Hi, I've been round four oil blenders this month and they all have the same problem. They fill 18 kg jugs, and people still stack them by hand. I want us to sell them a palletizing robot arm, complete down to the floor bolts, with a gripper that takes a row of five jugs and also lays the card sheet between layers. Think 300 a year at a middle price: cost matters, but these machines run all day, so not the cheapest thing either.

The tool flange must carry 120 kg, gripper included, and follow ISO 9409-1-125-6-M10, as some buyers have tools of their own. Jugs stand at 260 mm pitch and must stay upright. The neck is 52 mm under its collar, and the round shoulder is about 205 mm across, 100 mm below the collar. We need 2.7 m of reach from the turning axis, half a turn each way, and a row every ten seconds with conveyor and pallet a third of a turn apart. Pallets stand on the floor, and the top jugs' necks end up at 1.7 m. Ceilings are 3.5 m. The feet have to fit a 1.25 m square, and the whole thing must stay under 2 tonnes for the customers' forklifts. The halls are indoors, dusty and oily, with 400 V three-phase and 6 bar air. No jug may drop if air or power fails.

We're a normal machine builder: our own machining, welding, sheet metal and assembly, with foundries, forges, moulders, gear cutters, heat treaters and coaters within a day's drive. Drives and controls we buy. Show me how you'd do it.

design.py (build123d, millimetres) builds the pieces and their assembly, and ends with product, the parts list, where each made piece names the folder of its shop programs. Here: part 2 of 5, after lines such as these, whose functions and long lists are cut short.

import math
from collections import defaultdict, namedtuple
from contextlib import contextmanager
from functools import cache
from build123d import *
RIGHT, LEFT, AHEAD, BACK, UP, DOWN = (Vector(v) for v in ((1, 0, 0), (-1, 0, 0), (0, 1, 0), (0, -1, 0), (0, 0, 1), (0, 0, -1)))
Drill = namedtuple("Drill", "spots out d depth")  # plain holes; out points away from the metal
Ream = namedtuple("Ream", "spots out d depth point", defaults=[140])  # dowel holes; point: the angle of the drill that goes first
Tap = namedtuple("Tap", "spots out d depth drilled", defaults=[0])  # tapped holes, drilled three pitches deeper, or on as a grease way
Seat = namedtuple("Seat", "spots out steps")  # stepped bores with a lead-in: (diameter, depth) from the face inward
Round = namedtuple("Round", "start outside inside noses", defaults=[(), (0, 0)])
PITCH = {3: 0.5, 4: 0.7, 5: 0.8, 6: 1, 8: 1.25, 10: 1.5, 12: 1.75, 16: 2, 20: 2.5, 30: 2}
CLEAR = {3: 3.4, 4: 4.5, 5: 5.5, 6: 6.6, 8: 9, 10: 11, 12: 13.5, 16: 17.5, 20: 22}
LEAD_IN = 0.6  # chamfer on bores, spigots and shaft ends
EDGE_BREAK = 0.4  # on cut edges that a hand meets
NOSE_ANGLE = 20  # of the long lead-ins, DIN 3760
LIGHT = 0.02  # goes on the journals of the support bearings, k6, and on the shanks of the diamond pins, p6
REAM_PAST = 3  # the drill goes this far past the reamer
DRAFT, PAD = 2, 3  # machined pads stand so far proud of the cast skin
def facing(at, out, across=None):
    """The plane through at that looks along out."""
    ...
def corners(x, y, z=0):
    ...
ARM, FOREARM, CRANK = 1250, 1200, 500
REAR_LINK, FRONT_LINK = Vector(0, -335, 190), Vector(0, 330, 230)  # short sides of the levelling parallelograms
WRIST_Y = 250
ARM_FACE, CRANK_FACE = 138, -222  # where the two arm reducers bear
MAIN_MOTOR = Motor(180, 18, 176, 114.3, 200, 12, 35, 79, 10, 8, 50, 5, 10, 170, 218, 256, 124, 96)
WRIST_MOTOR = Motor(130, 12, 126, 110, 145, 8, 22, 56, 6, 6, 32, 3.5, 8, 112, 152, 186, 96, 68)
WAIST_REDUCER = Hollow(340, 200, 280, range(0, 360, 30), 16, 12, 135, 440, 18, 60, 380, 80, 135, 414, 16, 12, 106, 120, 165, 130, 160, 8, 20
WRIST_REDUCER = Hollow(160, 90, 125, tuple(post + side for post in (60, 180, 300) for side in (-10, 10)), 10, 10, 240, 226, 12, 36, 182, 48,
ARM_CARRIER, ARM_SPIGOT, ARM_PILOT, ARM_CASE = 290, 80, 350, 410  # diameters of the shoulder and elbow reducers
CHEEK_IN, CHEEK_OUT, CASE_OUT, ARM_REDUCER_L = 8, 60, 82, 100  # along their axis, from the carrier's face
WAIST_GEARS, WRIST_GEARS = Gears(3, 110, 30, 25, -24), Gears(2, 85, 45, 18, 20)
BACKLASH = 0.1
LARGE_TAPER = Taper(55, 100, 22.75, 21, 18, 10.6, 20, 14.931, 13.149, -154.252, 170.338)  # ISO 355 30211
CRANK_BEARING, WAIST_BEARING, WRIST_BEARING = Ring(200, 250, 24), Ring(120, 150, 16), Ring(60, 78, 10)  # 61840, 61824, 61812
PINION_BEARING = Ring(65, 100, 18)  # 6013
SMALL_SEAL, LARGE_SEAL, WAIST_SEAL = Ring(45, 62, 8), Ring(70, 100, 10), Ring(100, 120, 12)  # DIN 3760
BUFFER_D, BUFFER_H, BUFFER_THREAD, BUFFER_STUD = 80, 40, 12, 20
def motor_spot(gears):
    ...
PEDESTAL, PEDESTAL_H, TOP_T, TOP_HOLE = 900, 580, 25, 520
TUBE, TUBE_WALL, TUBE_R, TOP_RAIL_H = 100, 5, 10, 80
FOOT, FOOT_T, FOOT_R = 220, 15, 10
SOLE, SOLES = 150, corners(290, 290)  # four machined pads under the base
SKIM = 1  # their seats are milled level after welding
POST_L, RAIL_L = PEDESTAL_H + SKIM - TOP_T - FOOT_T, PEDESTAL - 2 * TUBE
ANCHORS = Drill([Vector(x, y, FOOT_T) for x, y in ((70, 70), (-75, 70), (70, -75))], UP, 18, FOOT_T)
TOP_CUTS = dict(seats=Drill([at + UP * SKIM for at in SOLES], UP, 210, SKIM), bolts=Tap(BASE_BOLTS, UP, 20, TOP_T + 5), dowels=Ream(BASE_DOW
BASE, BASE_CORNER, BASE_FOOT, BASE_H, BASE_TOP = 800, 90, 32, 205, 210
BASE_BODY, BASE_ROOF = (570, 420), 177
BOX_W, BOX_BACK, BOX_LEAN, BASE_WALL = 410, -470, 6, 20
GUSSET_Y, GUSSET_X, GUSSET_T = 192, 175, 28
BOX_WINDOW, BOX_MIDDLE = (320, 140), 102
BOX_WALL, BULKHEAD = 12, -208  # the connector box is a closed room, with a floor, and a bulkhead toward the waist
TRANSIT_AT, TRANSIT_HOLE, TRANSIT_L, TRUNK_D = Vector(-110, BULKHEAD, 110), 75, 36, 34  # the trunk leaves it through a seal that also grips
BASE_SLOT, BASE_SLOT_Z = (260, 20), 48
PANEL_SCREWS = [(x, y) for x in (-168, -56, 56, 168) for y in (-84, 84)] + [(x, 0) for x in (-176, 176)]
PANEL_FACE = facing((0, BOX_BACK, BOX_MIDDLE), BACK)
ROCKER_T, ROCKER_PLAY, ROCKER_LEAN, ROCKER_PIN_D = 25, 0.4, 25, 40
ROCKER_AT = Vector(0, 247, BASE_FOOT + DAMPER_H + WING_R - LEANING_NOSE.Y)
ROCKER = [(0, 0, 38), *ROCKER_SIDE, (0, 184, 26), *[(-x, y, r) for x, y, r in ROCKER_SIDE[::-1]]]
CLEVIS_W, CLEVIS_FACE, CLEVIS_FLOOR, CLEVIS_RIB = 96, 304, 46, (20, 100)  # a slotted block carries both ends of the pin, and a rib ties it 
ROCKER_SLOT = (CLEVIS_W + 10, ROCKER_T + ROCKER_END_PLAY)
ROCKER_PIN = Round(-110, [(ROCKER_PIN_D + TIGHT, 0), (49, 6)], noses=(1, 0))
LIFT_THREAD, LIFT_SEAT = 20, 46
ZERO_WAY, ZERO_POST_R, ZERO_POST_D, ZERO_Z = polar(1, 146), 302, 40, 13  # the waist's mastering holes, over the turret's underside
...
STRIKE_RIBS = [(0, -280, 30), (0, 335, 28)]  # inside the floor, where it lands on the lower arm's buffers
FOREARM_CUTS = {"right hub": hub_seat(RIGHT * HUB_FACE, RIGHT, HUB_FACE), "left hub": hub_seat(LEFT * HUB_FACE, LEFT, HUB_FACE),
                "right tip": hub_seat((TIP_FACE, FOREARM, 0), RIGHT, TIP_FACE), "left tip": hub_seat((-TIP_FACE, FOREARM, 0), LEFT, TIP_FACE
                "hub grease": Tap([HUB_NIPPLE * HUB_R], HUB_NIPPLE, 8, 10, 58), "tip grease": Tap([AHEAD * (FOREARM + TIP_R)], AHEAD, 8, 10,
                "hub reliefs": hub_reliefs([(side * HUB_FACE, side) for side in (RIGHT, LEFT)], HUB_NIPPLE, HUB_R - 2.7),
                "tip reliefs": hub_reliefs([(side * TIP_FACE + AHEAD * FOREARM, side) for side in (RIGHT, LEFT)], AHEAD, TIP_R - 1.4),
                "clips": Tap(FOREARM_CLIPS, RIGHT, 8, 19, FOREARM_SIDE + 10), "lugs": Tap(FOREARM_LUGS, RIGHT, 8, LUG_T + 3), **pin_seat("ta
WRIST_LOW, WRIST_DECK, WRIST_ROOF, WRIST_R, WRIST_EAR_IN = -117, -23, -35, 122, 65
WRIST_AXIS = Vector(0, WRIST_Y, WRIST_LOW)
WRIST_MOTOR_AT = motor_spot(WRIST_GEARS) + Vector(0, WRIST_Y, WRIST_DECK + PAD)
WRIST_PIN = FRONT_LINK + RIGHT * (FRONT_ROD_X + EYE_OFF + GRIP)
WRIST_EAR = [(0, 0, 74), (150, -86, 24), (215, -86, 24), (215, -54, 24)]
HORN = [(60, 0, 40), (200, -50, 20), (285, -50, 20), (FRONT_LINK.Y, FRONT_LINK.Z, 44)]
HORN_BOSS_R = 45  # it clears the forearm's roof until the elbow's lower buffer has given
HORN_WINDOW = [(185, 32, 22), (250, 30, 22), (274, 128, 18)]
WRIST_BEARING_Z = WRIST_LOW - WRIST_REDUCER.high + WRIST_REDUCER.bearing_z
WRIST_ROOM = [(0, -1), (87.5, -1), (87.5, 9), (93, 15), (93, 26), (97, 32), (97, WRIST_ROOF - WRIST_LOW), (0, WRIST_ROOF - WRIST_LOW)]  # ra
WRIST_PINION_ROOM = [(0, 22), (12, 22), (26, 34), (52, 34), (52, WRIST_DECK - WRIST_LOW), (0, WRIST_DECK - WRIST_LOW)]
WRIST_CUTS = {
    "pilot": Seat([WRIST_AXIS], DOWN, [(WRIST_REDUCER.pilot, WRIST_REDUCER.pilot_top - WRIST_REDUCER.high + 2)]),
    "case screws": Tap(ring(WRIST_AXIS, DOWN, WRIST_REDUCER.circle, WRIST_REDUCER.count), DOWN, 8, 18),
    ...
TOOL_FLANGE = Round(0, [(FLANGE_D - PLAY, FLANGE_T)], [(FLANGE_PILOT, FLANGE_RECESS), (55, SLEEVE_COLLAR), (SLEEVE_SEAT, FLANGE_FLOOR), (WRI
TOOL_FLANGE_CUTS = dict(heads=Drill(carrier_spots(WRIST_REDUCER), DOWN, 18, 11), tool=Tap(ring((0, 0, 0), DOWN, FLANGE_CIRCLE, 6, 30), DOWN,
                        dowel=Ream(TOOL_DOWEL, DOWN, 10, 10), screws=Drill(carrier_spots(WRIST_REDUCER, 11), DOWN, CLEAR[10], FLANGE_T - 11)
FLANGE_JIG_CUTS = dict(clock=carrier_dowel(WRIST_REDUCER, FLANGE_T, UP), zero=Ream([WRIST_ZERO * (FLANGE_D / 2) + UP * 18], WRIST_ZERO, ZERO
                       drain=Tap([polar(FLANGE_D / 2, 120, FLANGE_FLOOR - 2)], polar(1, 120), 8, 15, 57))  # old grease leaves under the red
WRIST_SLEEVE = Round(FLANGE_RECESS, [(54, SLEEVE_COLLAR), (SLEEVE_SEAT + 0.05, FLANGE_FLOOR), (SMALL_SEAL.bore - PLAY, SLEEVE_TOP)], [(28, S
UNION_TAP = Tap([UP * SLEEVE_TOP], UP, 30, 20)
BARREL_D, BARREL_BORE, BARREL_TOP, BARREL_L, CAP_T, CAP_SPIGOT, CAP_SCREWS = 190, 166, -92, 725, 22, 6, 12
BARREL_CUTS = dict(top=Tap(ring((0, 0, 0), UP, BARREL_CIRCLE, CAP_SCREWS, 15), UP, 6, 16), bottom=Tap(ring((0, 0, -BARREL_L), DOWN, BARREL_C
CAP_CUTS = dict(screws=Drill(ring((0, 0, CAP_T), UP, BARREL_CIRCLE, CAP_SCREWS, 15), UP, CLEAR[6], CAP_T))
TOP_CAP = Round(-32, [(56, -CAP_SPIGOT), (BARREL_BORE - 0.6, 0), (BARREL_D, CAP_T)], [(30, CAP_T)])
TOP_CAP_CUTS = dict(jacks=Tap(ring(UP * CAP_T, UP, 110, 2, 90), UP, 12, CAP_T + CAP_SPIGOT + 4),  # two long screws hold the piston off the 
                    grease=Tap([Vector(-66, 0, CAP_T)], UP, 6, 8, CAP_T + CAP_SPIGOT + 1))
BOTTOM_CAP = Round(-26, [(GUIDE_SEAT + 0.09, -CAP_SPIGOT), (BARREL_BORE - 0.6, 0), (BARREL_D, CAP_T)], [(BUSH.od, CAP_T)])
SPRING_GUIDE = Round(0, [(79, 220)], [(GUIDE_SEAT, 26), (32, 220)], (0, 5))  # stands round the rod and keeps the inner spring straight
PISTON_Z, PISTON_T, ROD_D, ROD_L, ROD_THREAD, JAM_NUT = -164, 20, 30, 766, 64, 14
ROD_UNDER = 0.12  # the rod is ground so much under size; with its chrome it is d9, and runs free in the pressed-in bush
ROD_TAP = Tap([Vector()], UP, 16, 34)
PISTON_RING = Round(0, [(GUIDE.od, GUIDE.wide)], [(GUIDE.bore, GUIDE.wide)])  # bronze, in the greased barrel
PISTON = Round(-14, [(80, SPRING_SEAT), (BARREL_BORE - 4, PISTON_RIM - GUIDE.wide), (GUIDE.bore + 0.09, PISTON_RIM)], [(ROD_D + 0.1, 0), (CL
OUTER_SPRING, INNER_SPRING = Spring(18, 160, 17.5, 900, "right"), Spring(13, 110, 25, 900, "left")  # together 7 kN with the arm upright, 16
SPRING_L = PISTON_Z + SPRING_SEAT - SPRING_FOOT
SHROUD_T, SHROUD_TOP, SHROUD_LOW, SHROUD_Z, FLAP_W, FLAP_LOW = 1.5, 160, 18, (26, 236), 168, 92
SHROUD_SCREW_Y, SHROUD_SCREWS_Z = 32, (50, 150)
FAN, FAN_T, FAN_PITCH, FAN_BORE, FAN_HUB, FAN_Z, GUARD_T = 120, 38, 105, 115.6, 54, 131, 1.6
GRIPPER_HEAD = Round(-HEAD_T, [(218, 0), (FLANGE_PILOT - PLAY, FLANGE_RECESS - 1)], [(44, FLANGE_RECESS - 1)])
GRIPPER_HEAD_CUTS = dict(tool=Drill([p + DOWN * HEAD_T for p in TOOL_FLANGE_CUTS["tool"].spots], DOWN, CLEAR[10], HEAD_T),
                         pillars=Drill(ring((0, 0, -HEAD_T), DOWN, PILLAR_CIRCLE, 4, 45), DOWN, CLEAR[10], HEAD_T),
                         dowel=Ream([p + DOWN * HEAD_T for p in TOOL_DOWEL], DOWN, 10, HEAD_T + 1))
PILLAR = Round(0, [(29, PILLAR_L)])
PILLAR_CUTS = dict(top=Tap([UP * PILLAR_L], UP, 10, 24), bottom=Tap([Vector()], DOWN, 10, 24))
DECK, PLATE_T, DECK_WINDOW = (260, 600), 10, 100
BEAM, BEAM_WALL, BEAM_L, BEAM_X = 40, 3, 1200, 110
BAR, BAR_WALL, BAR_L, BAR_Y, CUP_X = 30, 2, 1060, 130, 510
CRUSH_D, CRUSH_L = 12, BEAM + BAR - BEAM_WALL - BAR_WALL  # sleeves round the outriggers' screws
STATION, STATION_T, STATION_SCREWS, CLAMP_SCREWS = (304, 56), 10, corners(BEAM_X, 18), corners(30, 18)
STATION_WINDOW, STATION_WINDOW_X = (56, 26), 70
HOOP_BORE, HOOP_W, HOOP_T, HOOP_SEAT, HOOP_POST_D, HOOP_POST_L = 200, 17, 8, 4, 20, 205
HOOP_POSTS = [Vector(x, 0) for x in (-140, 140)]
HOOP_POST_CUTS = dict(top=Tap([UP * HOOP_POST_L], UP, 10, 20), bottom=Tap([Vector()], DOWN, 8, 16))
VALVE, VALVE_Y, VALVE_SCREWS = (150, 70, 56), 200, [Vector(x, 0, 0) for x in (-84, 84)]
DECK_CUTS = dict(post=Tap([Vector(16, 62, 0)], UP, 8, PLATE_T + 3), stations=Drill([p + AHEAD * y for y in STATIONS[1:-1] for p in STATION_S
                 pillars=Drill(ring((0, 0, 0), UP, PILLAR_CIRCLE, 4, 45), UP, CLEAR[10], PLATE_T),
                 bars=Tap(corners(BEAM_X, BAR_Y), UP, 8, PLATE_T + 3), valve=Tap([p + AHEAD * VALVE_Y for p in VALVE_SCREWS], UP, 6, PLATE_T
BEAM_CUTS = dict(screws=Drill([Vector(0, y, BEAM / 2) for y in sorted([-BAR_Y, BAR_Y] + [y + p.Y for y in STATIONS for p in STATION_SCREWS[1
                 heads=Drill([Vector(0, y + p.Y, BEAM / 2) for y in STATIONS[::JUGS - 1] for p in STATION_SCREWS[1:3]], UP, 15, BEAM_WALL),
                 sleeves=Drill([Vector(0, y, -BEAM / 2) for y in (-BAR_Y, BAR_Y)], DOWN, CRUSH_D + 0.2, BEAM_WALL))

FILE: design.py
BAR_CUTS = dict(screws=Drill([Vector(s * BEAM_X, 0, BAR / 2) for s in (-1, 1)], UP, CLEAR[8], BAR), cups=Drill([Vector(s * CUP_X, 0, BAR / 2) for s in (-1, 1)], UP, CLEAR[12], BAR))
BAR_CUTS["sleeves"] = Drill(BAR_CUTS["screws"].spots, UP, CRUSH_D + 0.2, BAR_WALL)
STATION_CUTS = dict(beams=Tap(STATION_SCREWS, UP, 8, STATION_T + 3), clamp=Drill(CLAMP_SCREWS, UP, CLEAR[6], STATION_T), posts=Drill(HOOP_POSTS, UP, CLEAR[10], STATION_T))
CLAMP, FINGER_X, FINGER_L, SLIDE_Z, FINGER_Z, JAW_STROKE = (244, 56, 63), 95, 40, -48, -75, 25
# An 18 kg jug pushes with 350 N at most, at full reach, full speed and the waist's peak torque, and 200 under the lips.
# The hoop, 100 under them, then takes up to 700 N, and the jaws no more than 350 N
JAW_FORCE, JAW_GRIP = 500, 22  # the notches meet the neck before the stroke ends, so that the spring presses on it
JAW_T, JAW_W, JAW_NECK = 4, 70, 52  # the notch passes under the collar of the jug's neck
JAW = [(20, -2), (-22, -2), (-22, -36), (-68, -36)]  # middle of the sheet: x, z
JAW_SCREWS = [Vector(6, y, 0) for y in (-12, 12)]

# ---------------------------------------------------------------- small bought units
SOCKET_FLANGE, SOCKET_BODY, SOCKET_DEEP, SOCKET_BACK, HOOD_H = (140, 43), (120, 43), 28, 10, 62
LATCH_X, LATCH_W, LATCH_T, LATCH_H, BARB = 36, 16, 1.2, 12, 0.8
UNION_D, UNION_STEM, UNION_HEX, UNION_H, UNION_PORTS, TETHER_POST, TETHER_T = 56, 16, 10, 70, (-13, 13), 40, 1  # on the wrist's axis
MOTOR_O_RING, CASE_O_RING, CARRIER_O_RING, SLEEVE_O_RING = 119, 354, 185, 100
INPUT_TIP = -180  # the arm reducers' input gear, from the motor's face
ANCHOR_L, CUP_DROP = 48, 215  # the cups reach 14 below the screws of the hoops, to lift a flat layer sheet


# ================================================================ sketches and features that many pieces share
def belt(circles, plane=Plane.XY):
    """The smooth outline that runs anticlockwise round circles (u, v, radius); a negative radius is a hollow."""
    spans = []
    for (ua, va, ra), (ub, vb, rb) in zip(circles, [*circles[1:], circles[0]]):
        turn = math.atan2(vb - va, ub - ua) - math.acos((ra - rb) / math.hypot(ub - ua, vb - va))
        out = Vector(math.cos(turn), math.sin(turn))
        spans.append((Vector(ua, va) + out * ra, Vector(ub, vb) + out * rb))
    with BuildSketch(plane) as outline:
        with BuildLine():
            for (a, b), (c, _) in zip(spans, [*spans[1:], spans[0]]):
                Line(a, b)
                TangentArc(b, c, tangent=b - a)
        make_face()
    return outline.sketch


def polygon(points, plane=Plane.XY, radius=0):
    turning = sum(a[0] * b[1] - a[1] * b[0] for a, b in zip(points, [*points[1:], points[0]]))
    with BuildSketch(plane) as outline:
        Polygon(*(points if turning > 0 else points[::-1]), align=None)
        if radius:
            fillet(outline.vertices(), radius)
    return outline.sketch


def oblong(size, radius, plane=Plane.XY):
    with BuildSketch(plane) as outline:
        RectangleRounded(*size, radius)
    return outline.sketch


def discs(spots, out, d):
    with BuildSketch(*[facing(at, out) for at in spots]) as outline:
        Circle(d / 2)
    return outline.sketch


def spun(points):
    """The solid that the outline (radius, z) sweeps round z."""
    with BuildPart() as solid:
        revolve(polygon(points, Plane.XZ), Axis.Z)
    return solid.part


def slab(circles, x0, x1, edge):
    """A wall across x with rounded edges, formed by cores."""
    with BuildPart() as wall:
        extrude(belt(circles, Plane.YZ.offset(x0)), x1 - x0, dir=RIGHT)
        ends = wall.faces().sort_by(Axis.X)
        fillet(ends[0].edges() + ends[-1].edges(), edge)
    return wall.part


def drafted(circles, parting, ends, edge=0, draft=DRAFT):
    """A boss or web that narrows from the parting at x to each of its ends."""
    levels = sorted([parting, *ends])
    with BuildPart() as boss:
        sections = []
        for x in levels:
            shrunk = [(y, z, r - abs(x - parting) * math.tan(math.radians(draft))) for y, z, r in circles]
            sections.append(belt(shrunk, Plane.YZ.offset(x)) if len(circles) > 1 else discs([(x, *shrunk[0][:2])], RIGHT, 2 * shrunk[0][2]))
        loft(sections, ruled=True)
        if edge:
            fillet([e for f in boss.faces().filter_by(Axis.X) if abs(f.center().X - parting) > 0.1 for e in f.edges()], edge)
    return boss.part


def row_at(rows, s):
    """The sizes at s, on curves through the rows that never overshoot them."""
    rates = [[(v - u) / (b[0] - a[0]) for u, v in zip(a, b)] for a, b in zip(rows, rows[1:])]
    slopes = [rates[0], *([2 * p * q / (p + q) if p * q > 0 else 0 for p, q in zip(a, b)] for a, b in zip(rates, rates[1:])), rates[-1]]
    k = max(i for i in range(len(rates)) if i == 0 or rows[i][0] <= s)
    h = rows[k + 1][0] - rows[k][0]
    t = (s - rows[k][0]) / h
    return [(1 + 2 * t) * (1 - t) ** 2 * a + t * (1 - t) ** 2 * h * p + t * t * (3 - 2 * t) * b + t * t * (t - 1) * h * q for a, b, p, q in zip(rows[k], rows[k + 1], slopes[k], slopes[k + 1])][1:]


def box_section(plane, low, high, half, edge, wall=0):
    """A rounded box from low to high along the parting, which leans in to each side of it."""
    low, high, half = low + wall, high - wall, half - wall
    lean = half * math.tan(math.radians(DRAFT))
    with BuildSketch(plane) as section:
        Polygon((low, 0), (low + lean, -half), (high - lean, -half), (high, 0), (high - lean, half), (low + lean, half), align=None)
        fillet([v for v in section.vertices() if abs(v.Y) > 1], edge - wall)
    return section.sketch


def flowing(rows, plane, edge, span, wall=0):
    """A smooth link through its rows, or with wall the room inside it."""
    count = round((span[1] - span[0]) / 55)
    with BuildPart() as link:
        loft([box_section(plane.offset(s), *row_at(rows, s), edge, wall) for s in (span[0] + (span[1] - span[0]) * k / count for k in range(count + 1))])
    return link.part


def hole_outline(cut):
    """Half the section of one hole: radius, and height over its face."""
    if isinstance(cut, Seat):
        r = cut.steps[0][0] / 2
        points, top = [(0, 0), (r + LEAD_IN, 0)], LEAD_IN
        for d, depth in cut.steps:
            points, top = points + [(d / 2, -top), (d / 2, -depth)], depth
        return points + [(0, -top)]
    over = 1 if isinstance(cut, Ream) else 0  # some start on a sloping skin
    points = [(0, over), (cut.d / 2, over), (cut.d / 2, -cut.depth)]
    if isinstance(cut, Drill):
        return points + [(0, -cut.depth)]
    d, depth = pilot_hole(cut)
    point = cut.point if isinstance(cut, Ream) else 140
    return points + [(d / 2, -cut.depth), (d / 2, -depth), (0, -depth - d / 2 * math.tan(math.radians(90 - point / 2)))]


def pilot_hole(cut):
    """Diameter and depth of the drill that goes before a tap or a reamer."""
    return (cut.d - PITCH[cut.d], cut.drilled or cut.depth + 3 * PITCH[cut.d]) if isinstance(cut, Tap) else (cut.d - (0.3 if cut.d <= 13 else 0.25), cut.depth + REAM_PAST)


def holes(*cuts):
    """The metal that these features take away."""
    return [facing(at, cut.out).location * hole for cut in cuts for hole in [spun(hole_outline(cut)).solid()] for at in cut.spots]


def rims(part, *faces):
    """The outer edges of flat faces, each given by a point within its outline and the way it looks."""
    edges = []
    for at, out in faces:
        around = [f for f in part.faces().filter_by(facing(at, out)) if (box := f.bounding_box()).add(Vector(at)).diagonal < box.diagonal + 1e-4]
        edges += min(around, key=lambda f: f.area).outer_wire().edges()
    return edges


def long_wires(face):
    """A plate's outline and its windows, without the screw holes."""
    return [face.outer_wire(), *(w for w in face.inner_wires() if w.length > 100)]


def cut_edges(blank, along=Axis.Z):
    """Those on both faces of a plate, or at both ends of a tube."""
    faces = blank.faces().sort_by(along)
    return [edge for face in (faces[0], faces[-1]) for wire in long_wires(face) for edge in wire.edges()]


def faced(cuts, *names):
    """The faces from which these features are cut."""
    return [(at, cuts[name].out) for name in names for at in cuts[name].spots]


def stepped(start, steps, inside=False):
    """One side of a turned section, (radius, z) upward, with each open corner chamfered."""
    way, points, levels = -1 if inside else 1, [], [start] + [z for _, z in steps]
    for k, (d, _) in enumerate(steps):
        for near, z, into in ((k - 1, levels[k], 1), (k + 1, levels[k + 1], -1)):
            drop = way * (d - steps[near][0]) / 2 if 0 <= near < len(steps) else d
            corner = [(d / 2 - way * LEAD_IN, z), (d / 2, z + into * LEAD_IN)] if d and drop > LEAD_IN else [(d / 2, z)]
            points += corner[::into]
    return points


def turned_outside(piece):
    """The outside of a turned section, with its long lead-ins."""
    points = stepped(piece.start, piece.outside)
    for nose, end, into in zip(piece.noses, (0, -1), (1, -1)):
        if nose:
            r, z = points[end + into][0], points[end][1]
            tip = round(2 * r) / 2 - nose
            points[end], points[end + into] = (tip, z), (r, z + into * (r - tip) / math.tan(math.radians(NOSE_ANGLE)))
    return points


def turned_section(piece):
    bore = stepped(piece.start, piece.inside or [(0, piece.outside[-1][1])], inside=True)
    return polygon(turned_outside(piece) + bore[::-1], Plane.XZ)


def turned(piece, *cuts):
    with BuildPart() as part:
        revolve(turned_section(piece), Axis.Z)
        if cuts:
            add(holes(*cuts), mode=Mode.SUBTRACT)
    return part.part


def box_tube(size, wall, radius, plane, length, *cuts):
    with BuildPart() as tube:
        with BuildSketch(plane):
            RectangleRounded(*size, radius)
            RectangleRounded(size[0] - 2 * wall, size[1] - 2 * wall, radius - wall, mode=Mode.SUBTRACT)
        extrude(amount=length / 2, both=True)
        if cuts:  # a screwed rail, whose ends lie open
            chamfer(cut_edges(tube, Axis(plane.origin, plane.z_dir)), EDGE_BREAK)
            add(holes(*cuts), mode=Mode.SUBTRACT)
    return tube.part


def folded(middle, t, plane):
    """The section of a sheet that follows middle round square bends, one thickness in radius inside."""
    middle = [Vector(p) for p in middle]
    sides = [(b - a).normalized().rotate(Axis.Z, 90) * (t / 2) for a, b in zip(middle, middle[1:])]
    shifts = [sides[0], *(a + b for a, b in zip(sides, sides[1:])), sides[-1]]
    with BuildSketch(plane) as section:
        add(polygon([tuple(p + s)[:2] for p, s in zip(middle, shifts)] + [tuple(p - s)[:2] for p, s in zip(middle, shifts)][::-1]))
        for p, s, a, b in zip(middle[1:], shifts[1:], sides, sides[1:]):
            inward = s * math.copysign(1, a.cross(b).Z)
            fillet(section.vertices().sort_by_distance(p + inward)[0], t)
            fillet(section.vertices().sort_by_distance(p - inward)[0], 2 * t)
    return section.sketch


def teeth(module, count, z):
    """An involute spur outline, 20 degrees, with a tooth on x."""
    pitch = module * count / 2
    base, root, tip = pitch * math.cos(math.radians(20)), pitch - 1.25 * module, pitch + module

    def flank(r, side, k):
        roll = math.acos(min(base / r, 1))
        half = (math.pi * module / 2 - BACKLASH) / (2 * pitch) + math.tan(math.radians(20)) - math.radians(20) - math.tan(roll) + roll
        return Vector(r, 0).rotate(Axis.Z, 360 * k / count + side * math.degrees(half))

    with BuildSketch(Plane.XY.offset(z)) as outline:
        edges = []
        for k in range(count):
            edges += [Edge.make_three_point_arc(*(flank(r, -1, k) for r in (root, pitch, tip))), Edge.make_line(flank(tip, -1, k), flank(tip, 1, k)),
                      Edge.make_three_point_arc(*(flank(r, 1, k) for r in (tip, pitch, root))), Edge.make_line(flank(root, 1, k), flank(root, -1, k + 1))]
        make_face(edges)
    return outline.sketch


# ================================================================ pedestal
@cache
def make_post():
    return box_tube((TUBE, TUBE), TUBE_WALL, TUBE_R, Plane.XY, POST_L)


@cache
def make_bottom_rail():
    return box_tube((TUBE, TUBE), TUBE_WALL, TUBE_R, Plane.YZ, RAIL_L)


@cache
def make_top_rail():
    return box_tube((TUBE, TOP_RAIL_H), TUBE_WALL, TUBE_R, Plane.YZ, RAIL_L)


def foot_blank():
    with BuildSketch() as blank:
        RectangleRounded(FOOT, FOOT, FOOT_R)
        with Locations(*[(at.X, at.Y) for at in ANCHORS.spots]):
            Circle(ANCHORS.d / 2, mode=Mode.SUBTRACT)
    return blank.sketch


@cache
def make_foot_plate():
    with BuildPart() as plate:
        extrude(foot_blank(), FOOT_T)
        chamfer(cut_edges(plate), EDGE_BREAK)
    return plate.part


def make_top_plate():
    with BuildPart() as plate:
        with BuildSketch(Plane.XY.offset(SKIM)):
            RectangleRounded(PEDESTAL, PEDESTAL, TUBE_R)
            Circle(TOP_HOLE / 2, mode=Mode.SUBTRACT)
        extrude(amount=-TOP_T)
        chamfer([*rims(plate, (UP * SKIM, UP)), *plate.edges().group_by(Axis.Z)[0]], EDGE_BREAK)
        add(holes(*TOP_CUTS.values()), mode=Mode.SUBTRACT)
    return plate.part


# ================================================================ base
def gusset(plane, reach):
    """A rib that falls from the body's shoulder to the rim of the foot."""
    with BuildPart() as rib:
        loft([polygon([(150, -t / 2), (x, -t / 2), (x, t / 2), (150, t / 2)], plane.offset(z), 6) for z, x, t in ((BASE_FOOT - 4, BASE / 2 - 8, GUSSET_T + 10), (BASE_H - 6, reach, GUSSET_T))])
    return rib.part


def base_skin():
    with BuildPart() as foot:
        extrude(oblong((BASE, BASE), BASE_CORNER), BASE_FOOT, taper=4)
        fillet(foot.edges().group_by(Axis.Z)[-1], 6)
    with BuildPart() as body:
        extrude(oblong(BASE_BODY, 30), BASE_H, taper=3)
        fillet(body.edges().group_by(Axis.Z)[-1], 12)
    with BuildPart() as clevis:  # for the rocker's pin
        extrude(oblong((CLEVIS_W, 110), 10, Plane((0, CLEVIS_FACE - 55, BASE_FOOT - 4))), 108, taper=1.5)
        extrude(oblong((2 * GUSSET_X, CLEVIS_RIB[0]), 6, Plane((0, CLEVIS_FACE - 12, BASE_FOOT - 4))), CLEVIS_RIB[1] - BASE_FOOT, taper=1.5)
    with BuildPart() as box:  # the connector box
        lean = (BASE_H - 2) * math.tan(math.radians(BOX_LEAN))
        extrude(polygon([(-BOX_W / 2 - 4, 0), (BOX_W / 2 + 4, 0), (BOX_W / 2 + 4 - lean, BASE_H - 2), (lean - BOX_W / 2 - 4, BASE_H - 2)], Plane.XZ), -BOX_BACK)
        fillet(box.edges().filter_by(Axis.Y).group_by(Axis.Z)[-1], 12)
    with BuildPart() as skin:
        add([foot.part, body.part, clevis.part, box.part])
        extrude(discs([ZERO_WAY * ZERO_POST_R + UP * (BASE_H - 10)], UP, ZERO_POST_D), 100, taper=DRAFT)
        add([gusset(Plane((0, y, 0), way, UP), BASE_BODY[0] / 2 - 14) for way in (RIGHT, LEFT) for y in (-GUSSET_Y, GUSSET_Y)])
        add([gusset(Plane((x, 0, 0), AHEAD, UP), 204) for x in (-GUSSET_X, GUSSET_X)])
        seat, high = WAIST_REDUCER.carrier / 2 + 8, BASE_TOP - BASE_H + 5
        with Locations(UP * (BASE_TOP - high)):
            Cone(seat, seat - high * math.tan(math.radians(DRAFT)), high, align=ON_FLOOR)
        split(bisect_by=Plane.XY.offset(PAD))
        for at in SOLES:
            extrude(oblong((SOLE, SOLE), 20, facing(at + UP * PAD, DOWN)), PAD, taper=5)
    return skin.part


def base_room():
    """Under the waist, and open below."""
    with BuildPart() as room:
        extrude(oblong([s - 2 * BASE_WALL for s in BASE_BODY], 30, Plane.XY.offset(-10)), BASE_ROOF + 10, taper=3)
        extrude(oblong(BASE_SLOT, 9, Plane((0, 0, BASE_SLOT_Z), AHEAD, RIGHT)), BASE_BODY[0] / 2 + 5, both=True)
        extrude(discs([UP * (BASE_ROOF - 2)], UP, WAIST_REDUCER.out_circle + 40), 5, mode=Mode.SUBTRACT)
    return room.part


def box_room():
    """The room of the board and the sockets' backs."""
    floor, roof, frame = PAD + BOX_WALL, BASE_H - 2 - BOX_WALL, BOX_BACK + BASE_WALL + 4
    below, above = (BOX_W / 2 + 4 - BOX_WALL - z * math.tan(math.radians(BOX_LEAN)) for z in (floor, roof))
    with BuildPart() as room:
        extrude(polygon([(-below, floor), (below, floor), (above, roof), (-above, roof)], Plane.XZ.offset(-BULKHEAD)), BULKHEAD - frame, dir=BACK)
        fillet(room.edges(), 8)
        extrude(oblong(BOX_WINDOW, 12, PANEL_FACE.offset(10)), -70)
        extrude(discs([TRANSIT_AT], AHEAD, TRANSIT_HOLE), TRANSIT_L)
    return room.part


def make_base():
    with BuildPart() as base:
        add(base_skin())
        chamfer(rims(base, *faced(BASE_CUTS, "pilot"), (PANEL_FACE.origin, BACK)), EDGE_BREAK)
        add([base_room(), box_room()], mode=Mode.SUBTRACT)
        with Locations((0, ROCKER_AT.Y, CLEVIS_FLOOR)):
            Box(*ROCKER_SLOT, BASE_H, align=ON_FLOOR, mode=Mode.SUBTRACT)
        add(holes(*BASE_CUTS.values()), mode=Mode.SUBTRACT)
    return base.part


PANEL_CUTS = dict(sockets=Tap([Vector(*at, PANEL_T) + p for at in SOCKETS for p in SOCKET_SCREWS], UP, 4, PANEL_T + 2),
                  hatch=Tap([Vector(*HATCH_AT, PANEL_T) + p for p in HATCH_SCREWS], UP, 4, PANEL_T + 2), earth=Tap([Vector(*EARTH_STUD, PANEL_T)], UP, 6, PANEL_T + 2))


def panel_outline():
    below, above, high = PANEL
    return polygon([(-below / 2, -high / 2), (below / 2, -high / 2), (above / 2, high / 2), (-above / 2, high / 2)], radius=10)


def panel_blank():
    with BuildSketch() as blank:
        add(panel_outline())
        with Locations(*SOCKETS):
            RectangleRounded(*SOCKET_HOLE, 3, mode=Mode.SUBTRACT)
        with Locations(HATCH_AT):
            RectangleRounded(*HATCH_HOLE, 4, mode=Mode.SUBTRACT)
        with Locations(*PANEL_SCREWS):
            Circle(CLEAR[6] / 2, mode=Mode.SUBTRACT)
        with Locations(AIR_INLET):
            Circle(CLEAR[12] / 2, mode=Mode.SUBTRACT)
    return blank.sketch


def make_connector_plate():
    with BuildPart() as plate:
        extrude(panel_blank(), PANEL_T)
        chamfer(cut_edges(plate), EDGE_BREAK)
        add(holes(*PANEL_CUTS.values()), mode=Mode.SUBTRACT)
    return plate.part


def make_battery_cover():
    with BuildPart() as cover:
        extrude(oblong(HATCH, 6), HATCH_T)
        add(holes(Drill(HATCH_SCREWS, DOWN, CLEAR[4], HATCH_T), Drill(BOARD_HOLES, DOWN, CLEAR[3], HATCH_T)), mode=Mode.SUBTRACT)
    return cover.part


def gasket(outline, window, screws, d):
    with BuildPart() as sheet:
        with BuildSketch():
            add(outline)
            add(window, mode=Mode.SUBTRACT)
            with Locations(*screws):
                Circle(CLEAR[d] / 2, mode=Mode.SUBTRACT)
        extrude(amount=GASKET_T)
    return sheet.part


def make_plate_gasket():
    return gasket(panel_outline(), oblong(BOX_WINDOW, 12), PANEL_SCREWS, 6)


def make_cover_gasket():
    return gasket(oblong(HATCH, 6), oblong(HATCH_HOLE, 4), HATCH_SCREWS, 4)


def make_encoder_board():
    with BuildPart() as board:
        Box(*BOARD, BOARD_T, align=(Align.CENTER, Align.CENTER, Align.MIN))
        add(holes(Drill(BOARD_HOLES + [CELL_AT + RIGHT * x for x in CELL_SCREWS], DOWN, 3.2, BOARD_T)), mode=Mode.SUBTRACT)
    return board.part


def make_stop_rocker():
    with BuildPart() as rocker:
        extrude(rocker_blank(), ROCKER_T)
        chamfer(cut_edges(rocker), EDGE_BREAK)
    return rocker.part


def rocker_blank():
    with BuildSketch() as blank:
        add(belt(ROCKER))
        Circle((ROCKER_PIN_D + ROCKER_PLAY) / 2, mode=Mode.SUBTRACT)
    return blank.sketch


def make_rocker_pin():
    return turned(ROCKER_PIN)


def belled(piece, *cuts):
    """A turned bush whose bore opens in a radius at its flange."""
    r, top = LINER_BORE / 2 + BELL_R, piece.outside[-1][1]
    with BuildPart() as bush:
        add(turned(piece, *cuts))
        with BuildSketch(Plane.XZ), Locations((r, top - BELL_R)):
            Rectangle(r, BELL_R, align=(Align.MAX, Align.MIN))
            Circle(BELL_R, mode=Mode.SUBTRACT)
        revolve(axis=Axis.Z, mode=Mode.SUBTRACT)
    return bush.part


def make_sleeve_liner():
    return belled(SLEEVE_LINER)


def make_sleeve_mouth():
    return belled(SLEEVE_MOUTH, *SLEEVE_MOUTH_CUTS.values())


def make_waist_sleeve():
    return turned(WAIST_SLEEVE, *WAIST_SLEEVE_CUTS.values(), MOUTH_TAPS)


# ================================================================ turret
def pads(cut, d, deep, draft=DRAFT):
    """Cast bosses under the faces of a feature."""
    with BuildPart() as boss:
        Cone(d / 2 + deep * math.tan(math.radians(draft)), d / 2, deep, align=(Align.CENTER, Align.CENTER, Align.MAX))
    return [facing(at, cut.out).location * boss.part.solid() for at in cut.spots]


def root_blend(x, way, start, end):
    """The cove along the foot of a cheek's inner face."""
    deck = BRIDGE[-1][1]
    with BuildPart() as blend:
        with BuildSketch(Plane.XZ.offset(-start)):
            add(polygon([(x - way * 14, deck - 8), (x + way * 0.8 * ROOT_R, deck - 8), (x + way * 0.8 * ROOT_R, deck + 0.8 * ROOT_R), (x - way * 14, deck + 0.8 * ROOT_R)]))
            with Locations((x + way * (ROOT_R - 1), deck + ROOT_R - 1)):
                Circle(ROOT_R, mode=Mode.SUBTRACT)
        extrude(amount=end - start, dir=AHEAD)
    return blend.part

def turret_skin():
    cuts = TURRET_CUTS
    with BuildPart() as skin:
        revolve(polygon(DRUM, Plane.XZ), Axis.Z)
        add(Pos(motor_spot(WAIST_GEARS)) * spun(TOWER))
        extrude(polygon(BRIDGE, Plane.YZ.offset(LEFT_CHEEK + 25), 8), RIGHT_CHEEK - LEFT_CHEEK - 50)
        add(slab(CHEEK + RIGHT_TAIL, ARM_FACE + CHEEK_IN, RIGHT_CHEEK - PAD, CHEEK_EDGE))
        add(slab(CHEEK + CHEEK_HEEL, LEFT_CHEEK + PAD, CRANK_FACE - CHEEK_IN, CHEEK_EDGE))
        add((Pos(LEFT_TAIL_AT) * Rot(0, 0, LEFT_TAIL_TURN) * slab(LEFT_TAIL, -22, 22, CHEEK_EDGE)).split(Plane.YZ.offset(LEFT_CHEEK + PAD + 1)))
        add([root_blend(CRANK_FACE - CHEEK_IN, 1, -20, 490), root_blend(ARM_FACE + CHEEK_IN, -1, -10, 490)])
        loft([polygon([(-half, -near), (-half, -far), (half, -far), (half, -near)], Plane.XY.offset(z), 4) for z, half, near, far in DOG], ruled=True)
        for at in cuts["front stops"].spots:  # a corbel on the lip under each
            out = cuts["front stops"].out
            loft([discs([at], out, BUFFER_D + 4), discs([at - out * 28], out, BUFFER_D + 4), discs([(at.X, 500, 205)], out, 30)], ruled=True)
        add(slab(LUG, ARM_FACE + CHEEK_IN + 6, RIGHT_CHEEK - PAD - 2, 6))
        add(pads(cuts["right"], ARM_CASE + 4, 8) + pads(cuts["left"], ARM_CASE + 4, 8) + pads(cuts["lug"], PIN_FLANGE + 4, 12))
        extrude(oblong(BRACKET_PAD, 20, facing(BRACKET_AT, RIGHT)), 10)
        add(pads(cuts["posts"], 30, 10) + pads(cuts["grease"], 24, 10) + pads(cuts["crank stop"], BUFFER_D + 4, 28))
        add(pads(cuts["clip"], 22, 8) + pads(cuts["trunk"], 26, 10) + pads(cuts["right lifts"], LIFT_SEAT + 4, 8) + pads(cuts["left lifts"], LIFT_SEAT + 4, 8))
        extrude(polygon(STOP_STRUT, facing(cuts["back stop"].spots[0] + LEFT * (BUFFER_D / 2 + 2), RIGHT, cuts["back stop"].out), 5), BUFFER_D + 14)
        add(pads(cuts["low stop"], BUFFER_D + 4, 24))
        extrude(polygon(LOW_STOP_RIB, Plane.YZ.offset(LOW_STOP_AT.X), 5), LOW_STOP_RIB_T / 2, both=True)
    return skin.part


def turret_room():
    with BuildPart() as room:
        revolve(polygon(GEAR_ROOM, Plane.XZ), Axis.Z)
        extrude(discs([motor_spot(WAIST_GEARS) + UP * PINION_WEB], UP, PINION_BEARING.od + 44), DECK_T, mode=Mode.SUBTRACT)
        add(Pos(motor_spot(WAIST_GEARS)) * spun(PINION_ROOM))
    return room.part


def turret_pocket():
    """The bridge between the cheeks is open below."""
    with BuildPart() as pocket:
        extrude(polygon([(-260, 60), (-185, 190), (-72, 262), (72, 262), (176, 196), (176, 426), (-260, 426)], Plane.XY.offset(RIM_Z - 10), 12), DECK_Z - DECK_T - RIM_Z + 8, taper=3)
    return pocket.part


def make_turret():
    with BuildPart() as turret:
        add(turret_skin())
        chamfer(rims(turret, *faced(TURRET_CUTS, "pilot", "motor", "right", "left", "lug", "right lifts", "left lifts"), (BRACKET_AT, LEFT)), EDGE_BREAK)
        add([turret_room(), turret_pocket()], mode=Mode.SUBTRACT)
        add(holes(CHEEK_WAY, *TURRET_CUTS.values()), mode=Mode.SUBTRACT)
    return turret.part


def bracket_skin():
    with BuildPart() as skin:
        add(drafted(BRACKET, 0, [-BRACKET_T], 5))
        add(drafted([(BRACKET_PIN.Y, BRACKET_PIN.Z, BRACKET_BOSS_R)], -10, [-GRIP], 3))
        plate = skin.faces().filter_by(Axis.X).sort_by(Axis.X)[1]
        fillet(plate.inner_wires()[0].edges(), BRACKET_BLEND)
    return skin.part


def make_levelling_bracket():
    with BuildPart() as bracket:
        add(bracket_skin())
        add(holes(*BRACKET_CUTS.values()), mode=Mode.SUBTRACT)
    return bracket.part


def adapter_skin():
    with BuildPart() as skin:
        revolve(polygon(ADAPTER, Plane.XZ), Axis.Z)
        fillet(rims(skin, (UP * ADAPTER_T, UP)), 1.5)
        with BuildSketch(Plane.XY.offset(ADAPTER_STEP)) as boss:
            Rectangle(ADAPTER_BOSS, ADAPTER_BOSS)
            chamfer(boss.vertices(), 26)
            fillet(boss.vertices(), 12)
        extrude(amount=ADAPTER_L - ADAPTER_STEP, taper=DRAFT)
    return skin.part


@cache
def make_motor_adapter():
    with BuildPart() as adapter:
        add(adapter_skin())
        chamfer(rims(adapter, *faced(ADAPTER_CUTS, "pilot", "motor")), EDGE_BREAK)
        revolve(polygon(ADAPTER_ROOM, Plane.XZ), Axis.Z, mode=Mode.SUBTRACT)
        add(holes(*ADAPTER_CUTS.values()), mode=Mode.SUBTRACT)
    return adapter.part


@cache
def make_fan_shroud():
    x, y, (z0, z1) = (MAIN_MOTOR.body + SHROUD_T) / 2, SHROUD_TOP - SHROUD_T / 2, SHROUD_Z
    with BuildPart() as shroud:
        extrude(folded([(x, SHROUD_LOW), (x, y), (-x, y), (-x, SHROUD_LOW)], SHROUD_T, Plane.XY.offset(z0)), z1 - z0, dir=UP)
        extrude(folded([(y, z1 - 10), (y, z1 + 1.5 * SHROUD_T), (FLAP_LOW, z1 + 1.5 * SHROUD_T)], SHROUD_T, Plane.YZ), FLAP_W / 2, both=True)
        add(holes(Drill([(0, SHROUD_TOP, FAN_Z)], AHEAD, FAN_BORE, SHROUD_T), Drill([(p.X, SHROUD_TOP, FAN_Z + p.Y) for p in corners(FAN_PITCH / 2, FAN_PITCH / 2)], AHEAD, 6, SHROUD_T),
                  Drill([(x + SHROUD_T, SHROUD_SCREW_Y, z) for z in SHROUD_SCREWS_Z], RIGHT, CLEAR[5], 2 * (x + SHROUD_T))), mode=Mode.SUBTRACT)
    return shroud.part


def centre_gear(reducer, gears, *cuts):
    with BuildPart() as gear:
        extrude(teeth(gears.module, gears.wheel, 0), gears.wide)
        add(holes(Seat([Vector()], DOWN, [(reducer.gear_pilot, gears.wide)]), gear_screws(reducer, gears), *cuts), mode=Mode.SUBTRACT)
    return gear.part


def keyway_top(motor):
    """From the axis to the roof of a hub's keyway, DIN 6885."""
    return motor.shaft / 2 + motor.key_h - motor.key_seat + 0.3


def pinion(blank, gears, motor):
    with BuildPart() as gear:
        extrude(teeth(gears.module, gears.pinion, blank.start), -blank.start)
        revolve(turned_section(blank._replace(outside=[(blank.outside[0][0] + 0.4, blank.outside[0][1]), *blank.outside[1:]])), Axis.Z, mode=Mode.INTERSECT)
        Box(keyway_top(motor), motor.key, -blank.start, align=(Align.MIN, Align.CENTER, Align.MAX), mode=Mode.SUBTRACT)
    return gear.part


def make_waist_gear():
    return centre_gear(WAIST_REDUCER, WAIST_GEARS, WAIST_GEAR_WINDOWS)


def make_wrist_gear():
    with BuildPart() as gear:
        add(centre_gear(WRIST_REDUCER, WRIST_GEARS))
        revolve(turned_section(Round(0, [(WRIST_GEARS.module * (WRIST_GEARS.wheel + 2) + 0.4, WRIST_GEARS.wide)])), Axis.Z, mode=Mode.INTERSECT)
    return gear.part


def make_waist_pinion():
    return pinion(WAIST_PINION, WAIST_GEARS, MAIN_MOTOR)


def make_wrist_pinion():
    return pinion(WRIST_PINION, WRIST_GEARS, WRIST_MOTOR)


# ================================================================ arms
def fork_gap(outline_at):
    """The gap of a fork, which opens from the parting to the back and to the front."""
    with BuildPart() as gap:
        loft([polygon(outline_at(y, abs(y) * math.tan(math.radians(DRAFT))), Plane.XZ.offset(-y), 18) for y in (-170, 0, 170)], ruled=True)
    return gap.part


def lower_arm_skin():
    def low_fork(y, more):
        rise = max(more, -y * math.tan(math.radians(CROTCH_SLOPE)))
        return [(x + more * i, z + up) for (x, z), (i, up) in zip(LOW_FORK, ((-1, 0), (1, 0), (1, rise), (-0.6, rise), (-1, 0.26 * more)))]

    def high_fork(y, more):
        x, z = HIGH_FORK + more, HIGH_CROTCH - (more if y <= 0 else 2 * (HIGH_CROTCH - FRONT_CROTCH))
        return [(-x, z), (x, z), (x, ARM + 150), (-x, ARM + 150)]

    with BuildPart() as skin:
        add(flowing(ARM_ROWS, Plane.XY, ARM_EDGE, (0, ARM)))
        for (z, *row), side in ((ARM_ROWS[0], Keep.TOP), (ARM_ROWS[-1], Keep.BOTTOM)):  # the round ends
            revolve(box_section(Plane.XY.offset(z), *row, ARM_EDGE).face().split(Plane.XZ, side), Axis((0, 0, z), RIGHT), 180)
        add(pads(ARM_CUTS["pilot"], 264, 14) + pads(ARM_CUTS["bearing"], CLAMP_RING.od + 1, 40) + pads(ARM_CUTS["right"], STUB_FLANGE + 4, 12) + pads(ARM_CUTS["left"], STUB_FLANGE + 4, 12))
        add([fork_gap(low_fork), fork_gap(high_fork)], mode=Mode.SUBTRACT)
        loft([oblong((wide, high - low), 6, facing((SPUR_X, y, (low + high) / 2), BACK)) for y, wide, low, high in SPUR])
        add(pads(ARM_CUTS["back stop"], BUFFER_D + 2, 12, 20) + pads(ARM_CUTS["front stop"], BUFFER_D + 2, 36, 20))
    return skin.part


def arm_openings():
    """The two cable ways and the two hand holes, on which the core rests."""
    with BuildPart() as openings:
        for x, z, length, (wide, deep) in ARM_WAYS:
            extrude(box_section(Plane.XY.offset(z), x - wide / 2, x + wide / 2, deep / 2, 30), length, dir=UP)
        for z in HAND_HOLES_Z:
            extrude(oblong(HAND_HOLE, HAND_HOLE[1] / 2 - 1, facing((0, 60, z), AHEAD, UP)), 70, taper=DRAFT)
    return openings.part


def lower_arm_room():
    with BuildPart() as room:
        add(flowing(ARM_ROWS, Plane.XY, ARM_EDGE, ARM_HOLLOW, ARM_WALL))
        split(bisect_by=facing((0, -5, ARM_HOLLOW[0]), UP.rotate(Axis.X, -CROTCH_SLOPE)))
        add(arm_openings())
        add(pads(ARM_CUTS["clips"], 22, 30) + pads(ARM_CUTS["elbow clip"], 24, 50, ELBOW_CLIP_LEAN + DRAFT), mode=Mode.SUBTRACT)
        extrude(discs([(0, 86, ARM_CUTS["front stop"].spots[0].Z)], RIGHT, 76), EAR_FACE, both=True, mode=Mode.SUBTRACT)  # a rib across the wall behind the front buffer
        back = ARM_CUTS["back stop"]
        for z in (-ARM_RIB_Z, ARM_RIB_Z):  # no riser reaches the rear wall, so it has two thin ribs, and a boss for the buffer's stud
            extrude(oblong((2 * EAR_FACE, ARM_RIB_T), 2, facing((0, -86, back.spots[0].Z + z), AHEAD, RIGHT)), ARM_RIB_H, taper=DRAFT, mode=Mode.SUBTRACT)
        add(pads(back, 2 * ARM_RIB_Z, ARM_RIB_H), mode=Mode.SUBTRACT)
    return room.part


def make_lower_arm():
    with BuildPart() as arm:
        add(lower_arm_skin())
        chamfer(rims(arm, *faced(ARM_CUTS, "pilot", "bearing", "right", "left")), EDGE_BREAK)
        add(lower_arm_room(), mode=Mode.SUBTRACT)
        add(holes(*ARM_CUTS.values()), mode=Mode.SUBTRACT)
    return arm.part


def make_clamp_ring():
    with BuildPart() as clamp:
        with BuildSketch():
            Circle(CLAMP_RING.od / 2)
            Circle(CLAMP_RING.bore / 2, mode=Mode.SUBTRACT)
            with PolarLocations(CLAMP_RING_CIRCLE / 2, CLAMP_RING_SCREWS, 180 / CLAMP_RING_SCREWS):
                Circle(CLEAR[5] / 2, mode=Mode.SUBTRACT)
        extrude(amount=CLAMP_RING.wide)
    return clamp.part


def forearm_skin():
    with BuildPart() as skin:
        add(flowing(FOREARM_ROWS, Plane.ZX, FOREARM_EDGE, (-CRANK, FOREARM)))
        add(drafted([(0, 0, HUB_R)], 0, [-HUB_FACE, HUB_FACE], 4))
        add(drafted([(-CRANK, 0, TAIL_R)], 0, [-GRIP / 2, GRIP / 2], 1.5))
        add(drafted([(FOREARM, 0, TIP_R)], 0, [-TIP_FACE, TIP_FACE], 2))
        add(pads(FOREARM_CUTS["clips"], 26, 10))
    return skin.part


def hub_window(reach):
    """The slot in the hub by which the harness comes up from the lower arm."""
    start, end = HUB_WINDOW_ARC
    with BuildPart() as window:
        revolve(polygon([(-HUB_WINDOW / 2, 74), (HUB_WINDOW / 2, 74), (HUB_WINDOW / 2, reach), (-HUB_WINDOW / 2, reach)], Plane.XY.rotated((start, 0, 0))), Axis.X, end - start)
        fillet([e for e in window.edges().filter_by(GeomType.LINE) if abs(e.center().X) > 1], 36)
    return window.part


def side_windows():
    with BuildPart() as windows:
        for y, z in SIDE_WINDOWS:
            extrude(oblong(SIDE_WINDOW, SIDE_WINDOW[1] / 2 - 1, facing((0, y, z), RIGHT, AHEAD.rotate(Axis.X, SIDE_SLOPE))), HUB_FACE + 15, both=True, taper=DRAFT)
    return windows.part


def forearm_hollow(lining=0):
    """The room between roof, floor and the thicker side walls."""
    rows = [(y, low, high, half + FOREARM_WALL - FOREARM_SIDE) for y, low, high, half in FOREARM_ROWS]
    return flowing(rows, Plane.ZX, FOREARM_EDGE, FOREARM_HOLLOW, FOREARM_WALL + lining)


def forearm_room():
    with BuildPart() as room:
        add(forearm_hollow())
        extrude(discs([(0, 0, 0)], RIGHT, 2 * (HUB_R - FOREARM_WALL - 2)), HUB_FACE - FOREARM_SIDE - 10, both=True)
        add(hub_window(HUB_R + 4))
        extrude(oblong((HUB_WINDOW + 2, LOOP_WAY[1] - LOOP_WAY[0]), 36, Plane((0, sum(LOOP_WAY) / 2, 10))), 70)
        extrude(discs([(0, 0, 0)], RIGHT, 2 * HUB_TUBE_R), HUB_FACE, both=True, mode=Mode.SUBTRACT)
        for side in (RIGHT, LEFT):  # metal round the bearing seats
            extrude(discs([side * (HUB_ROOM / 2)], side, LARGE_TAPER.od + 36), HUB_FACE, mode=Mode.SUBTRACT)
        extrude(discs(STRIKE_RIBS, RIGHT, 56), HUB_FACE, both=True, mode=Mode.SUBTRACT)
        add(pads(FOREARM_CUTS["hub grease"], 20, 52) + pads(FOREARM_CUTS["hub reliefs"], 20, 34), mode=Mode.SUBTRACT)
        add(side_windows())
        for at in FOREARM_LUGS:
            add(drafted([(at.Y, at.Z, 14), (at.Y, at.Z + 90, 26)], 0, [-LUG_T / 2, LUG_T / 2], 2), mode=Mode.SUBTRACT)
    return room.part


def make_forearm():
    with BuildPart() as arm:
        add(forearm_skin())
        add(forearm_room(), mode=Mode.SUBTRACT)
        add(holes(*FOREARM_CUTS.values()), mode=Mode.SUBTRACT)
    return arm.part


# ================================================================ linkage
def crank_skin():
    with BuildPart() as skin:
        extrude(belt(CRANK_OUTLINE, Plane.YZ.offset(CRANK_PARTING)), 64, taper=DRAFT)
        mirror(about=Plane.YZ.offset(CRANK_PARTING))
        extrude(polygon(CRANK_PLAN, radius=20), 200, both=True, mode=Mode.INTERSECT)
        flanks = [e for f in skin.faces() if abs(f.normal_at().X) > 0.9 for e in f.edges()]
        fillet([e for e in flanks if flanks.count(e) == 1], 5)
        add(drafted([(0, 0, CRANK_HUB_R)], CRANK_PARTING, CRANK_HUB))
        add(drafted(CRANK_HEEL, CRANK_PARTING, CRANK_HEEL_X, 4))
        add(drafted([(-CRANK, 0, BOSS_R)], CRANK_PARTING, [-GRIP / 2, GRIP / 2], 1.5))
    return skin.part


def crank_pocket():
    """The hub is hollow from the right."""
    return drafted([(0, 0, CRANK_HUB_R - 20)], CRANK_HUB[1] + 1, [CRANK_FLOOR], 14, 3)


def make_crank():
    journal, neck = LEG_FACE + CRANK_BEARING.wide + CRANK_END_PLAY - CRANK_FACE, CRANK_HUB[0] - CRANK_FACE
    r, shoulder = (CRANK_BEARING.bore + LIGHT) / 2, CRANK_SHOULDER / 2
    with BuildPart() as crank:
        add(crank_skin())
        add(facing(RIGHT * CRANK_FACE, RIGHT).location * spun([(0, 0), (r - LEAD_IN, 0), (r, LEAD_IN), (r, journal), (shoulder, journal), (shoulder, neck), (0, neck)]))
        add(crank_pocket(), mode=Mode.SUBTRACT)
        add(holes(*CRANK_CUTS.values()), mode=Mode.SUBTRACT)
    return crank.part


def rod_skin(rod):
    """An I-section between two eyes."""
    with BuildPart() as skin:
        add(drafted(rod.outline, 0, [-rod.wide / 2, rod.wide / 2], 4))
        add([drafted(rod.flute, s * (rod.wide / 2 + 1), [s * rod.web / 2], 6, 6) for s in (-1, 1)], mode=Mode.SUBTRACT)
        add([drafted([(at.Y, at.Z, EYE_R)], 0, [-EYE_W / 2, EYE_W / 2], 3) for at in (Vector(), rod.far)])
    return skin.part


def link_rod(rod, cuts):
    with BuildPart() as link:
        add(rod_skin(rod))
        add(holes(*cuts.values()), mode=Mode.SUBTRACT)
    return link.part


def make_drive_rod():
    return link_rod(DRIVE_ROD, UPRIGHT_ROD_CUTS)


def make_rear_levelling_rod():
    return link_rod(REAR_ROD, UPRIGHT_ROD_CUTS)


def make_front_levelling_rod():
    return link_rod(FRONT_ROD, FRONT_ROD_CUTS)


def triangle_skin():
    x = TRIANGLE_PARTING
    with BuildPart() as rib:
        add(drafted(TRIANGLE_RIB, x, [TRIANGLE_RIB_X - 10]))
        split(bisect_by=facing((TRIANGLE_RIB_X, REAR_LINK.Y, 0), RIGHT.rotate(Axis.Z, -TRIANGLE_RIB_SLOPE), UP))
        fillet(rib.faces().sort_by(lambda f: f.normal_at().X)[0].edges(), 4)
    with BuildPart() as skin:
        add([drafted(TRIANGLE, x, [x - TRIANGLE_T / 2, x + TRIANGLE_T / 2], 6), rib.part])
        fillet([e for f in skin.faces().filter_by(Axis.X) for root in f.inner_wires() for e in root.edges()], TRIANGLE_BLEND)
        add(drafted([(REAR_LINK.Y, REAR_LINK.Z, BOSS_R)], x, [TRIANGLE_REAR.X - LONG_GRIP, TRIANGLE_IN], 3))
        fillet(skin.edges(Select.NEW), TRIANGLE_BLEND - 1)
        split(bisect_by=Plane.YZ.offset(TRIANGLE_REAR.X), keep=Keep.BOTTOM)
        add(drafted([(0, 0, TRIANGLE_HUB_R)], x, [TRIANGLE_OUT, TRIANGLE_IN], 5))
        fillet(skin.edges(Select.NEW), TRIANGLE_BLEND - 1)
        add(drafted([(FRONT_LINK.Y, FRONT_LINK.Z, BOSS_R)], x, [TRIANGLE_FRONT.X, TRIANGLE_FRONT.X + GRIP], 3))
        add(drafted(TRIANGLE_WINDOW, x, [x - TRIANGLE_T, x + TRIANGLE_T], draft=-4), mode=Mode.SUBTRACT)
    return skin.part


def make_elbow_triangle():
    with BuildPart() as triangle:
        add(triangle_skin())
        add(holes(*TRIANGLE_CUTS.values()), mode=Mode.SUBTRACT)
    return triangle.part


@cache
def make_link_pin():
    return turned(link_pin(GRIP), *link_pin_cuts(GRIP).values())


def make_long_link_pin():
    return turned(link_pin(LONG_GRIP), *link_pin_cuts(LONG_GRIP).values())


def make_lug_pin():
    return turned(LUG_PIN, *LUG_PIN_CUTS.values())


@cache
def make_end_washer():
    return turned(END_WASHER)


@cache
def make_pivot_cover():
    return turned(PIVOT_COVER, *PIVOT_COVER_CUTS.values())


def make_balancer_stub():
    return turned(BALANCER_STUB, *BALANCER_STUB_CUTS.values(), STUB_JACKS)


def make_triangle_stub():
    return turned(TRIANGLE_STUB, *TRIANGLE_STUB_CUTS.values(), STUB_JACKS)


@cache
def make_wrist_stub():
    return turned(WRIST_STUB, STUB_SCREWS, STUB_JACKS)


@cache
def make_stub_shim():
    with BuildPart() as shim:
        with BuildSketch():
            Circle(STUB_FLANGE / 2)
            Circle(LARGE_SEAL.bore / 2 + 0.5, mode=Mode.SUBTRACT)
            with PolarLocations(STUB_CIRCLE / 2, len(STUB_SCREWS.spots)):
                Circle(STUB_SCREWS.d / 2, mode=Mode.SUBTRACT)
            split(bisect_by=Plane.YZ.offset(0.5))
        extrude(amount=STUB_SHIM)
    return shim.part


def make_elbow_spacer():
    return turned(ELBOW_SPACER)


def make_triangle_washer():
    return turned(TRIANGLE_WASHER)


def make_triangle_cover():
    return turned(TRIANGLE_COVER, *TRIANGLE_COVER_CUTS.values())

# ================================================================ wrist
def wrist_skin():
    cuts, lean = WRIST_CUTS, (WRIST_DECK - WRIST_LOW) * math.tan(math.radians(DRAFT))
    with BuildPart() as gearbox:
        loft([belt([(0, WRIST_Y, WRIST_R - less), (WRIST_MOTOR_AT.X, WRIST_MOTOR_AT.Y, 96 - less)], Plane.XY.offset(z)) for z, less in ((WRIST_LOW, 0), (WRIST_DECK, lean))], ruled=True)
        fillet(gearbox.edges().group_by(Axis.Z)[-1], 5)
    with BuildPart() as skin:
        add(gearbox.part)
        add([slab(WRIST_EAR, WRIST_EAR_IN, WRIST_EAR_FACE - PAD, 7), slab(WRIST_EAR, PAD - WRIST_EAR_FACE, -WRIST_EAR_IN, 7)])
        add(slab(HORN, -97, -69, 7))
        extrude(belt(HORN_WINDOW, Plane.YZ.offset(-100)), 34, dir=RIGHT, mode=Mode.SUBTRACT)
        fillet([e for e in skin.edges(Select.NEW) if e.bounding_box().size.X < 0.1], 3)
        extrude(discs([WRIST_PIN], LEFT, 2 * HORN_BOSS_R), GRIP)
        add(pads(cuts["right"], STUB_FLANGE + 4, 8) + pads(cuts["left"], STUB_FLANGE + 4, 8) + pads(cuts["motor"], 172, 8) + pads(cuts["grease"], 22, 8) + pads(cuts["post"], 26, 8) + pads(cuts["tether"], 22, 8))
    return skin.part


def wrist_room():
    """The grease room round the two gears."""
    with BuildPart() as room:
        add(Pos(WRIST_AXIS) * spun(WRIST_ROOM))
        add(Pos(WRIST_AXIS + motor_spot(WRIST_GEARS)) * spun(WRIST_PINION_ROOM))
        extrude(discs([(0, WRIST_Y, WRIST_BEARING_Z)], UP, WRIST_BEARING.od + 22), 20, mode=Mode.SUBTRACT)
        extrude(discs(WRIST_CUTS["motor screws"].spots + WRIST_CUTS["tether"].spots, DOWN, 22), 29, mode=Mode.SUBTRACT)  # these holes stay blind
    return room.part


def make_wrist_housing():
    with BuildPart() as housing:
        add(wrist_skin())
        chamfer(rims(housing, *faced(WRIST_CUTS, "pilot", "motor", "right", "left", "pin"), (WRIST_PIN + LEFT * GRIP, LEFT)), EDGE_BREAK)
        add(wrist_room(), mode=Mode.SUBTRACT)
        add(holes(*WRIST_CUTS.values()), mode=Mode.SUBTRACT)
    return housing.part


def make_tool_flange():
    return turned(TOOL_FLANGE, *TOOL_FLANGE_CUTS.values(), *FLANGE_JIG_CUTS.values())


def make_wrist_sleeve():
    return turned(WRIST_SLEEVE, UNION_TAP)


# ================================================================ balancer
def make_balancer_barrel():
    with BuildPart() as barrel:
        with BuildSketch():
            Circle(BARREL_D / 2)
            Circle(BARREL_BORE / 2, mode=Mode.SUBTRACT)
        extrude(amount=-BARREL_L)
        chamfer(cut_edges(barrel), EDGE_BREAK)
        add(holes(*BARREL_CUTS.values()), mode=Mode.SUBTRACT)
    return barrel.part


def make_top_cap():
    return turned(TOP_CAP, *CAP_CUTS.values(), *TOP_CAP_CUTS.values())


def make_bottom_cap():
    return turned(BOTTOM_CAP, *CAP_CUTS.values())


def make_balancer_piston():
    return turned(PISTON)


def make_spring_guide():
    return turned(SPRING_GUIDE)


def make_piston_ring():
    return turned(PISTON_RING)


def make_balancer_rod():
    with BuildPart() as rod:
        Cylinder((ROD_D - ROD_UNDER) / 2, ROD_L, align=(Align.CENTER, Align.CENTER, Align.MAX))
        chamfer(rod.edges().filter_by(GeomType.CIRCLE), LEAD_IN)
        add(holes(ROD_TAP), mode=Mode.SUBTRACT)
    return rod.part


def coil(spring):
    with BuildPart() as tube:
        with BuildSketch():
            Circle(spring.outer / 2)
            Circle(spring.outer / 2 - spring.wire, mode=Mode.SUBTRACT)
        extrude(amount=SPRING_L)
    return tube.part


def make_outer_spring():
    return coil(OUTER_SPRING)


def make_inner_spring():
    return coil(INNER_SPRING)


# ================================================================ gripper
def make_gripper_head():
    return turned(GRIPPER_HEAD, *GRIPPER_HEAD_CUTS.values())


@cache
def make_gripper_pillar():
    return turned(PILLAR, *PILLAR_CUTS.values())


def deck_blank():
    with BuildSketch() as blank:
        RectangleRounded(*DECK, 12)
        Circle(DECK_WINDOW / 2, mode=Mode.SUBTRACT)
        with Locations((0, -VALVE_Y + 15), (0, VALVE_Y - 15)):
            RectangleRounded(150, 190, 25, mode=Mode.SUBTRACT)
    return blank.sketch


def make_gripper_deck():
    with BuildPart() as deck:
        extrude(deck_blank(), -PLATE_T)
        chamfer(cut_edges(deck), EDGE_BREAK)
        add(holes(*DECK_CUTS.values()), mode=Mode.SUBTRACT)
    return deck.part


@cache
def make_gripper_beam():
    return box_tube((BEAM, BEAM), BEAM_WALL, BEAM_WALL + 1, Plane.XZ, BEAM_L, *BEAM_CUTS.values())


@cache
def make_outrigger():
    return box_tube((BAR, BAR), BAR_WALL, BAR_WALL + 1, Plane.YZ, BAR_L, *BAR_CUTS.values())


@cache
def make_crush_sleeve():
    with BuildPart() as sleeve:
        with BuildSketch():
            Circle(CRUSH_D / 2)
            Circle(CLEAR[8] / 2, mode=Mode.SUBTRACT)
        extrude(amount=CRUSH_L)
    return sleeve.part


def station_blank():
    with BuildSketch() as blank:
        RectangleRounded(*STATION, 6)
        with PolarLocations(STATION_WINDOW_X, 2):
            RectangleRounded(*STATION_WINDOW, 10, mode=Mode.SUBTRACT)
    return blank.sketch


@cache
def make_station_plate():
    with BuildPart() as plate:
        extrude(station_blank(), -STATION_T)
        chamfer(cut_edges(plate), EDGE_BREAK)
        add(holes(*STATION_CUTS.values()), mode=Mode.SUBTRACT)
    return plate.part


@cache
def make_hoop_post():
    with BuildPart() as post:
        Cylinder(HOOP_POST_D / 2, HOOP_POST_L, align=ON_FLOOR)
        add(holes(*HOOP_POST_CUTS.values()), mode=Mode.SUBTRACT)
    return post.part


def hoop_blank():
    r = HOOP_BORE / 2 + HOOP_W
    with BuildSketch() as blank:
        add(belt([circle for at in HOOP_POSTS for circle in ((at.X, 0, 11), (0, 0, r))]))
        Circle(HOOP_BORE / 2, mode=Mode.SUBTRACT)
        with Locations(*HOOP_POSTS):
            Circle(CLEAR[8] / 2, mode=Mode.SUBTRACT)
    return blank.sketch


@cache
def make_jug_hoop():
    r = HOOP_BORE / 2
    with BuildPart() as hoop:
        extrude(hoop_blank(), HOOP_T)
        chamfer(cut_edges(hoop), EDGE_BREAK)
        Cone(r + HOOP_SEAT, r - 1, HOOP_SEAT + 1, align=ON_FLOOR, mode=Mode.SUBTRACT)
    return hoop.part
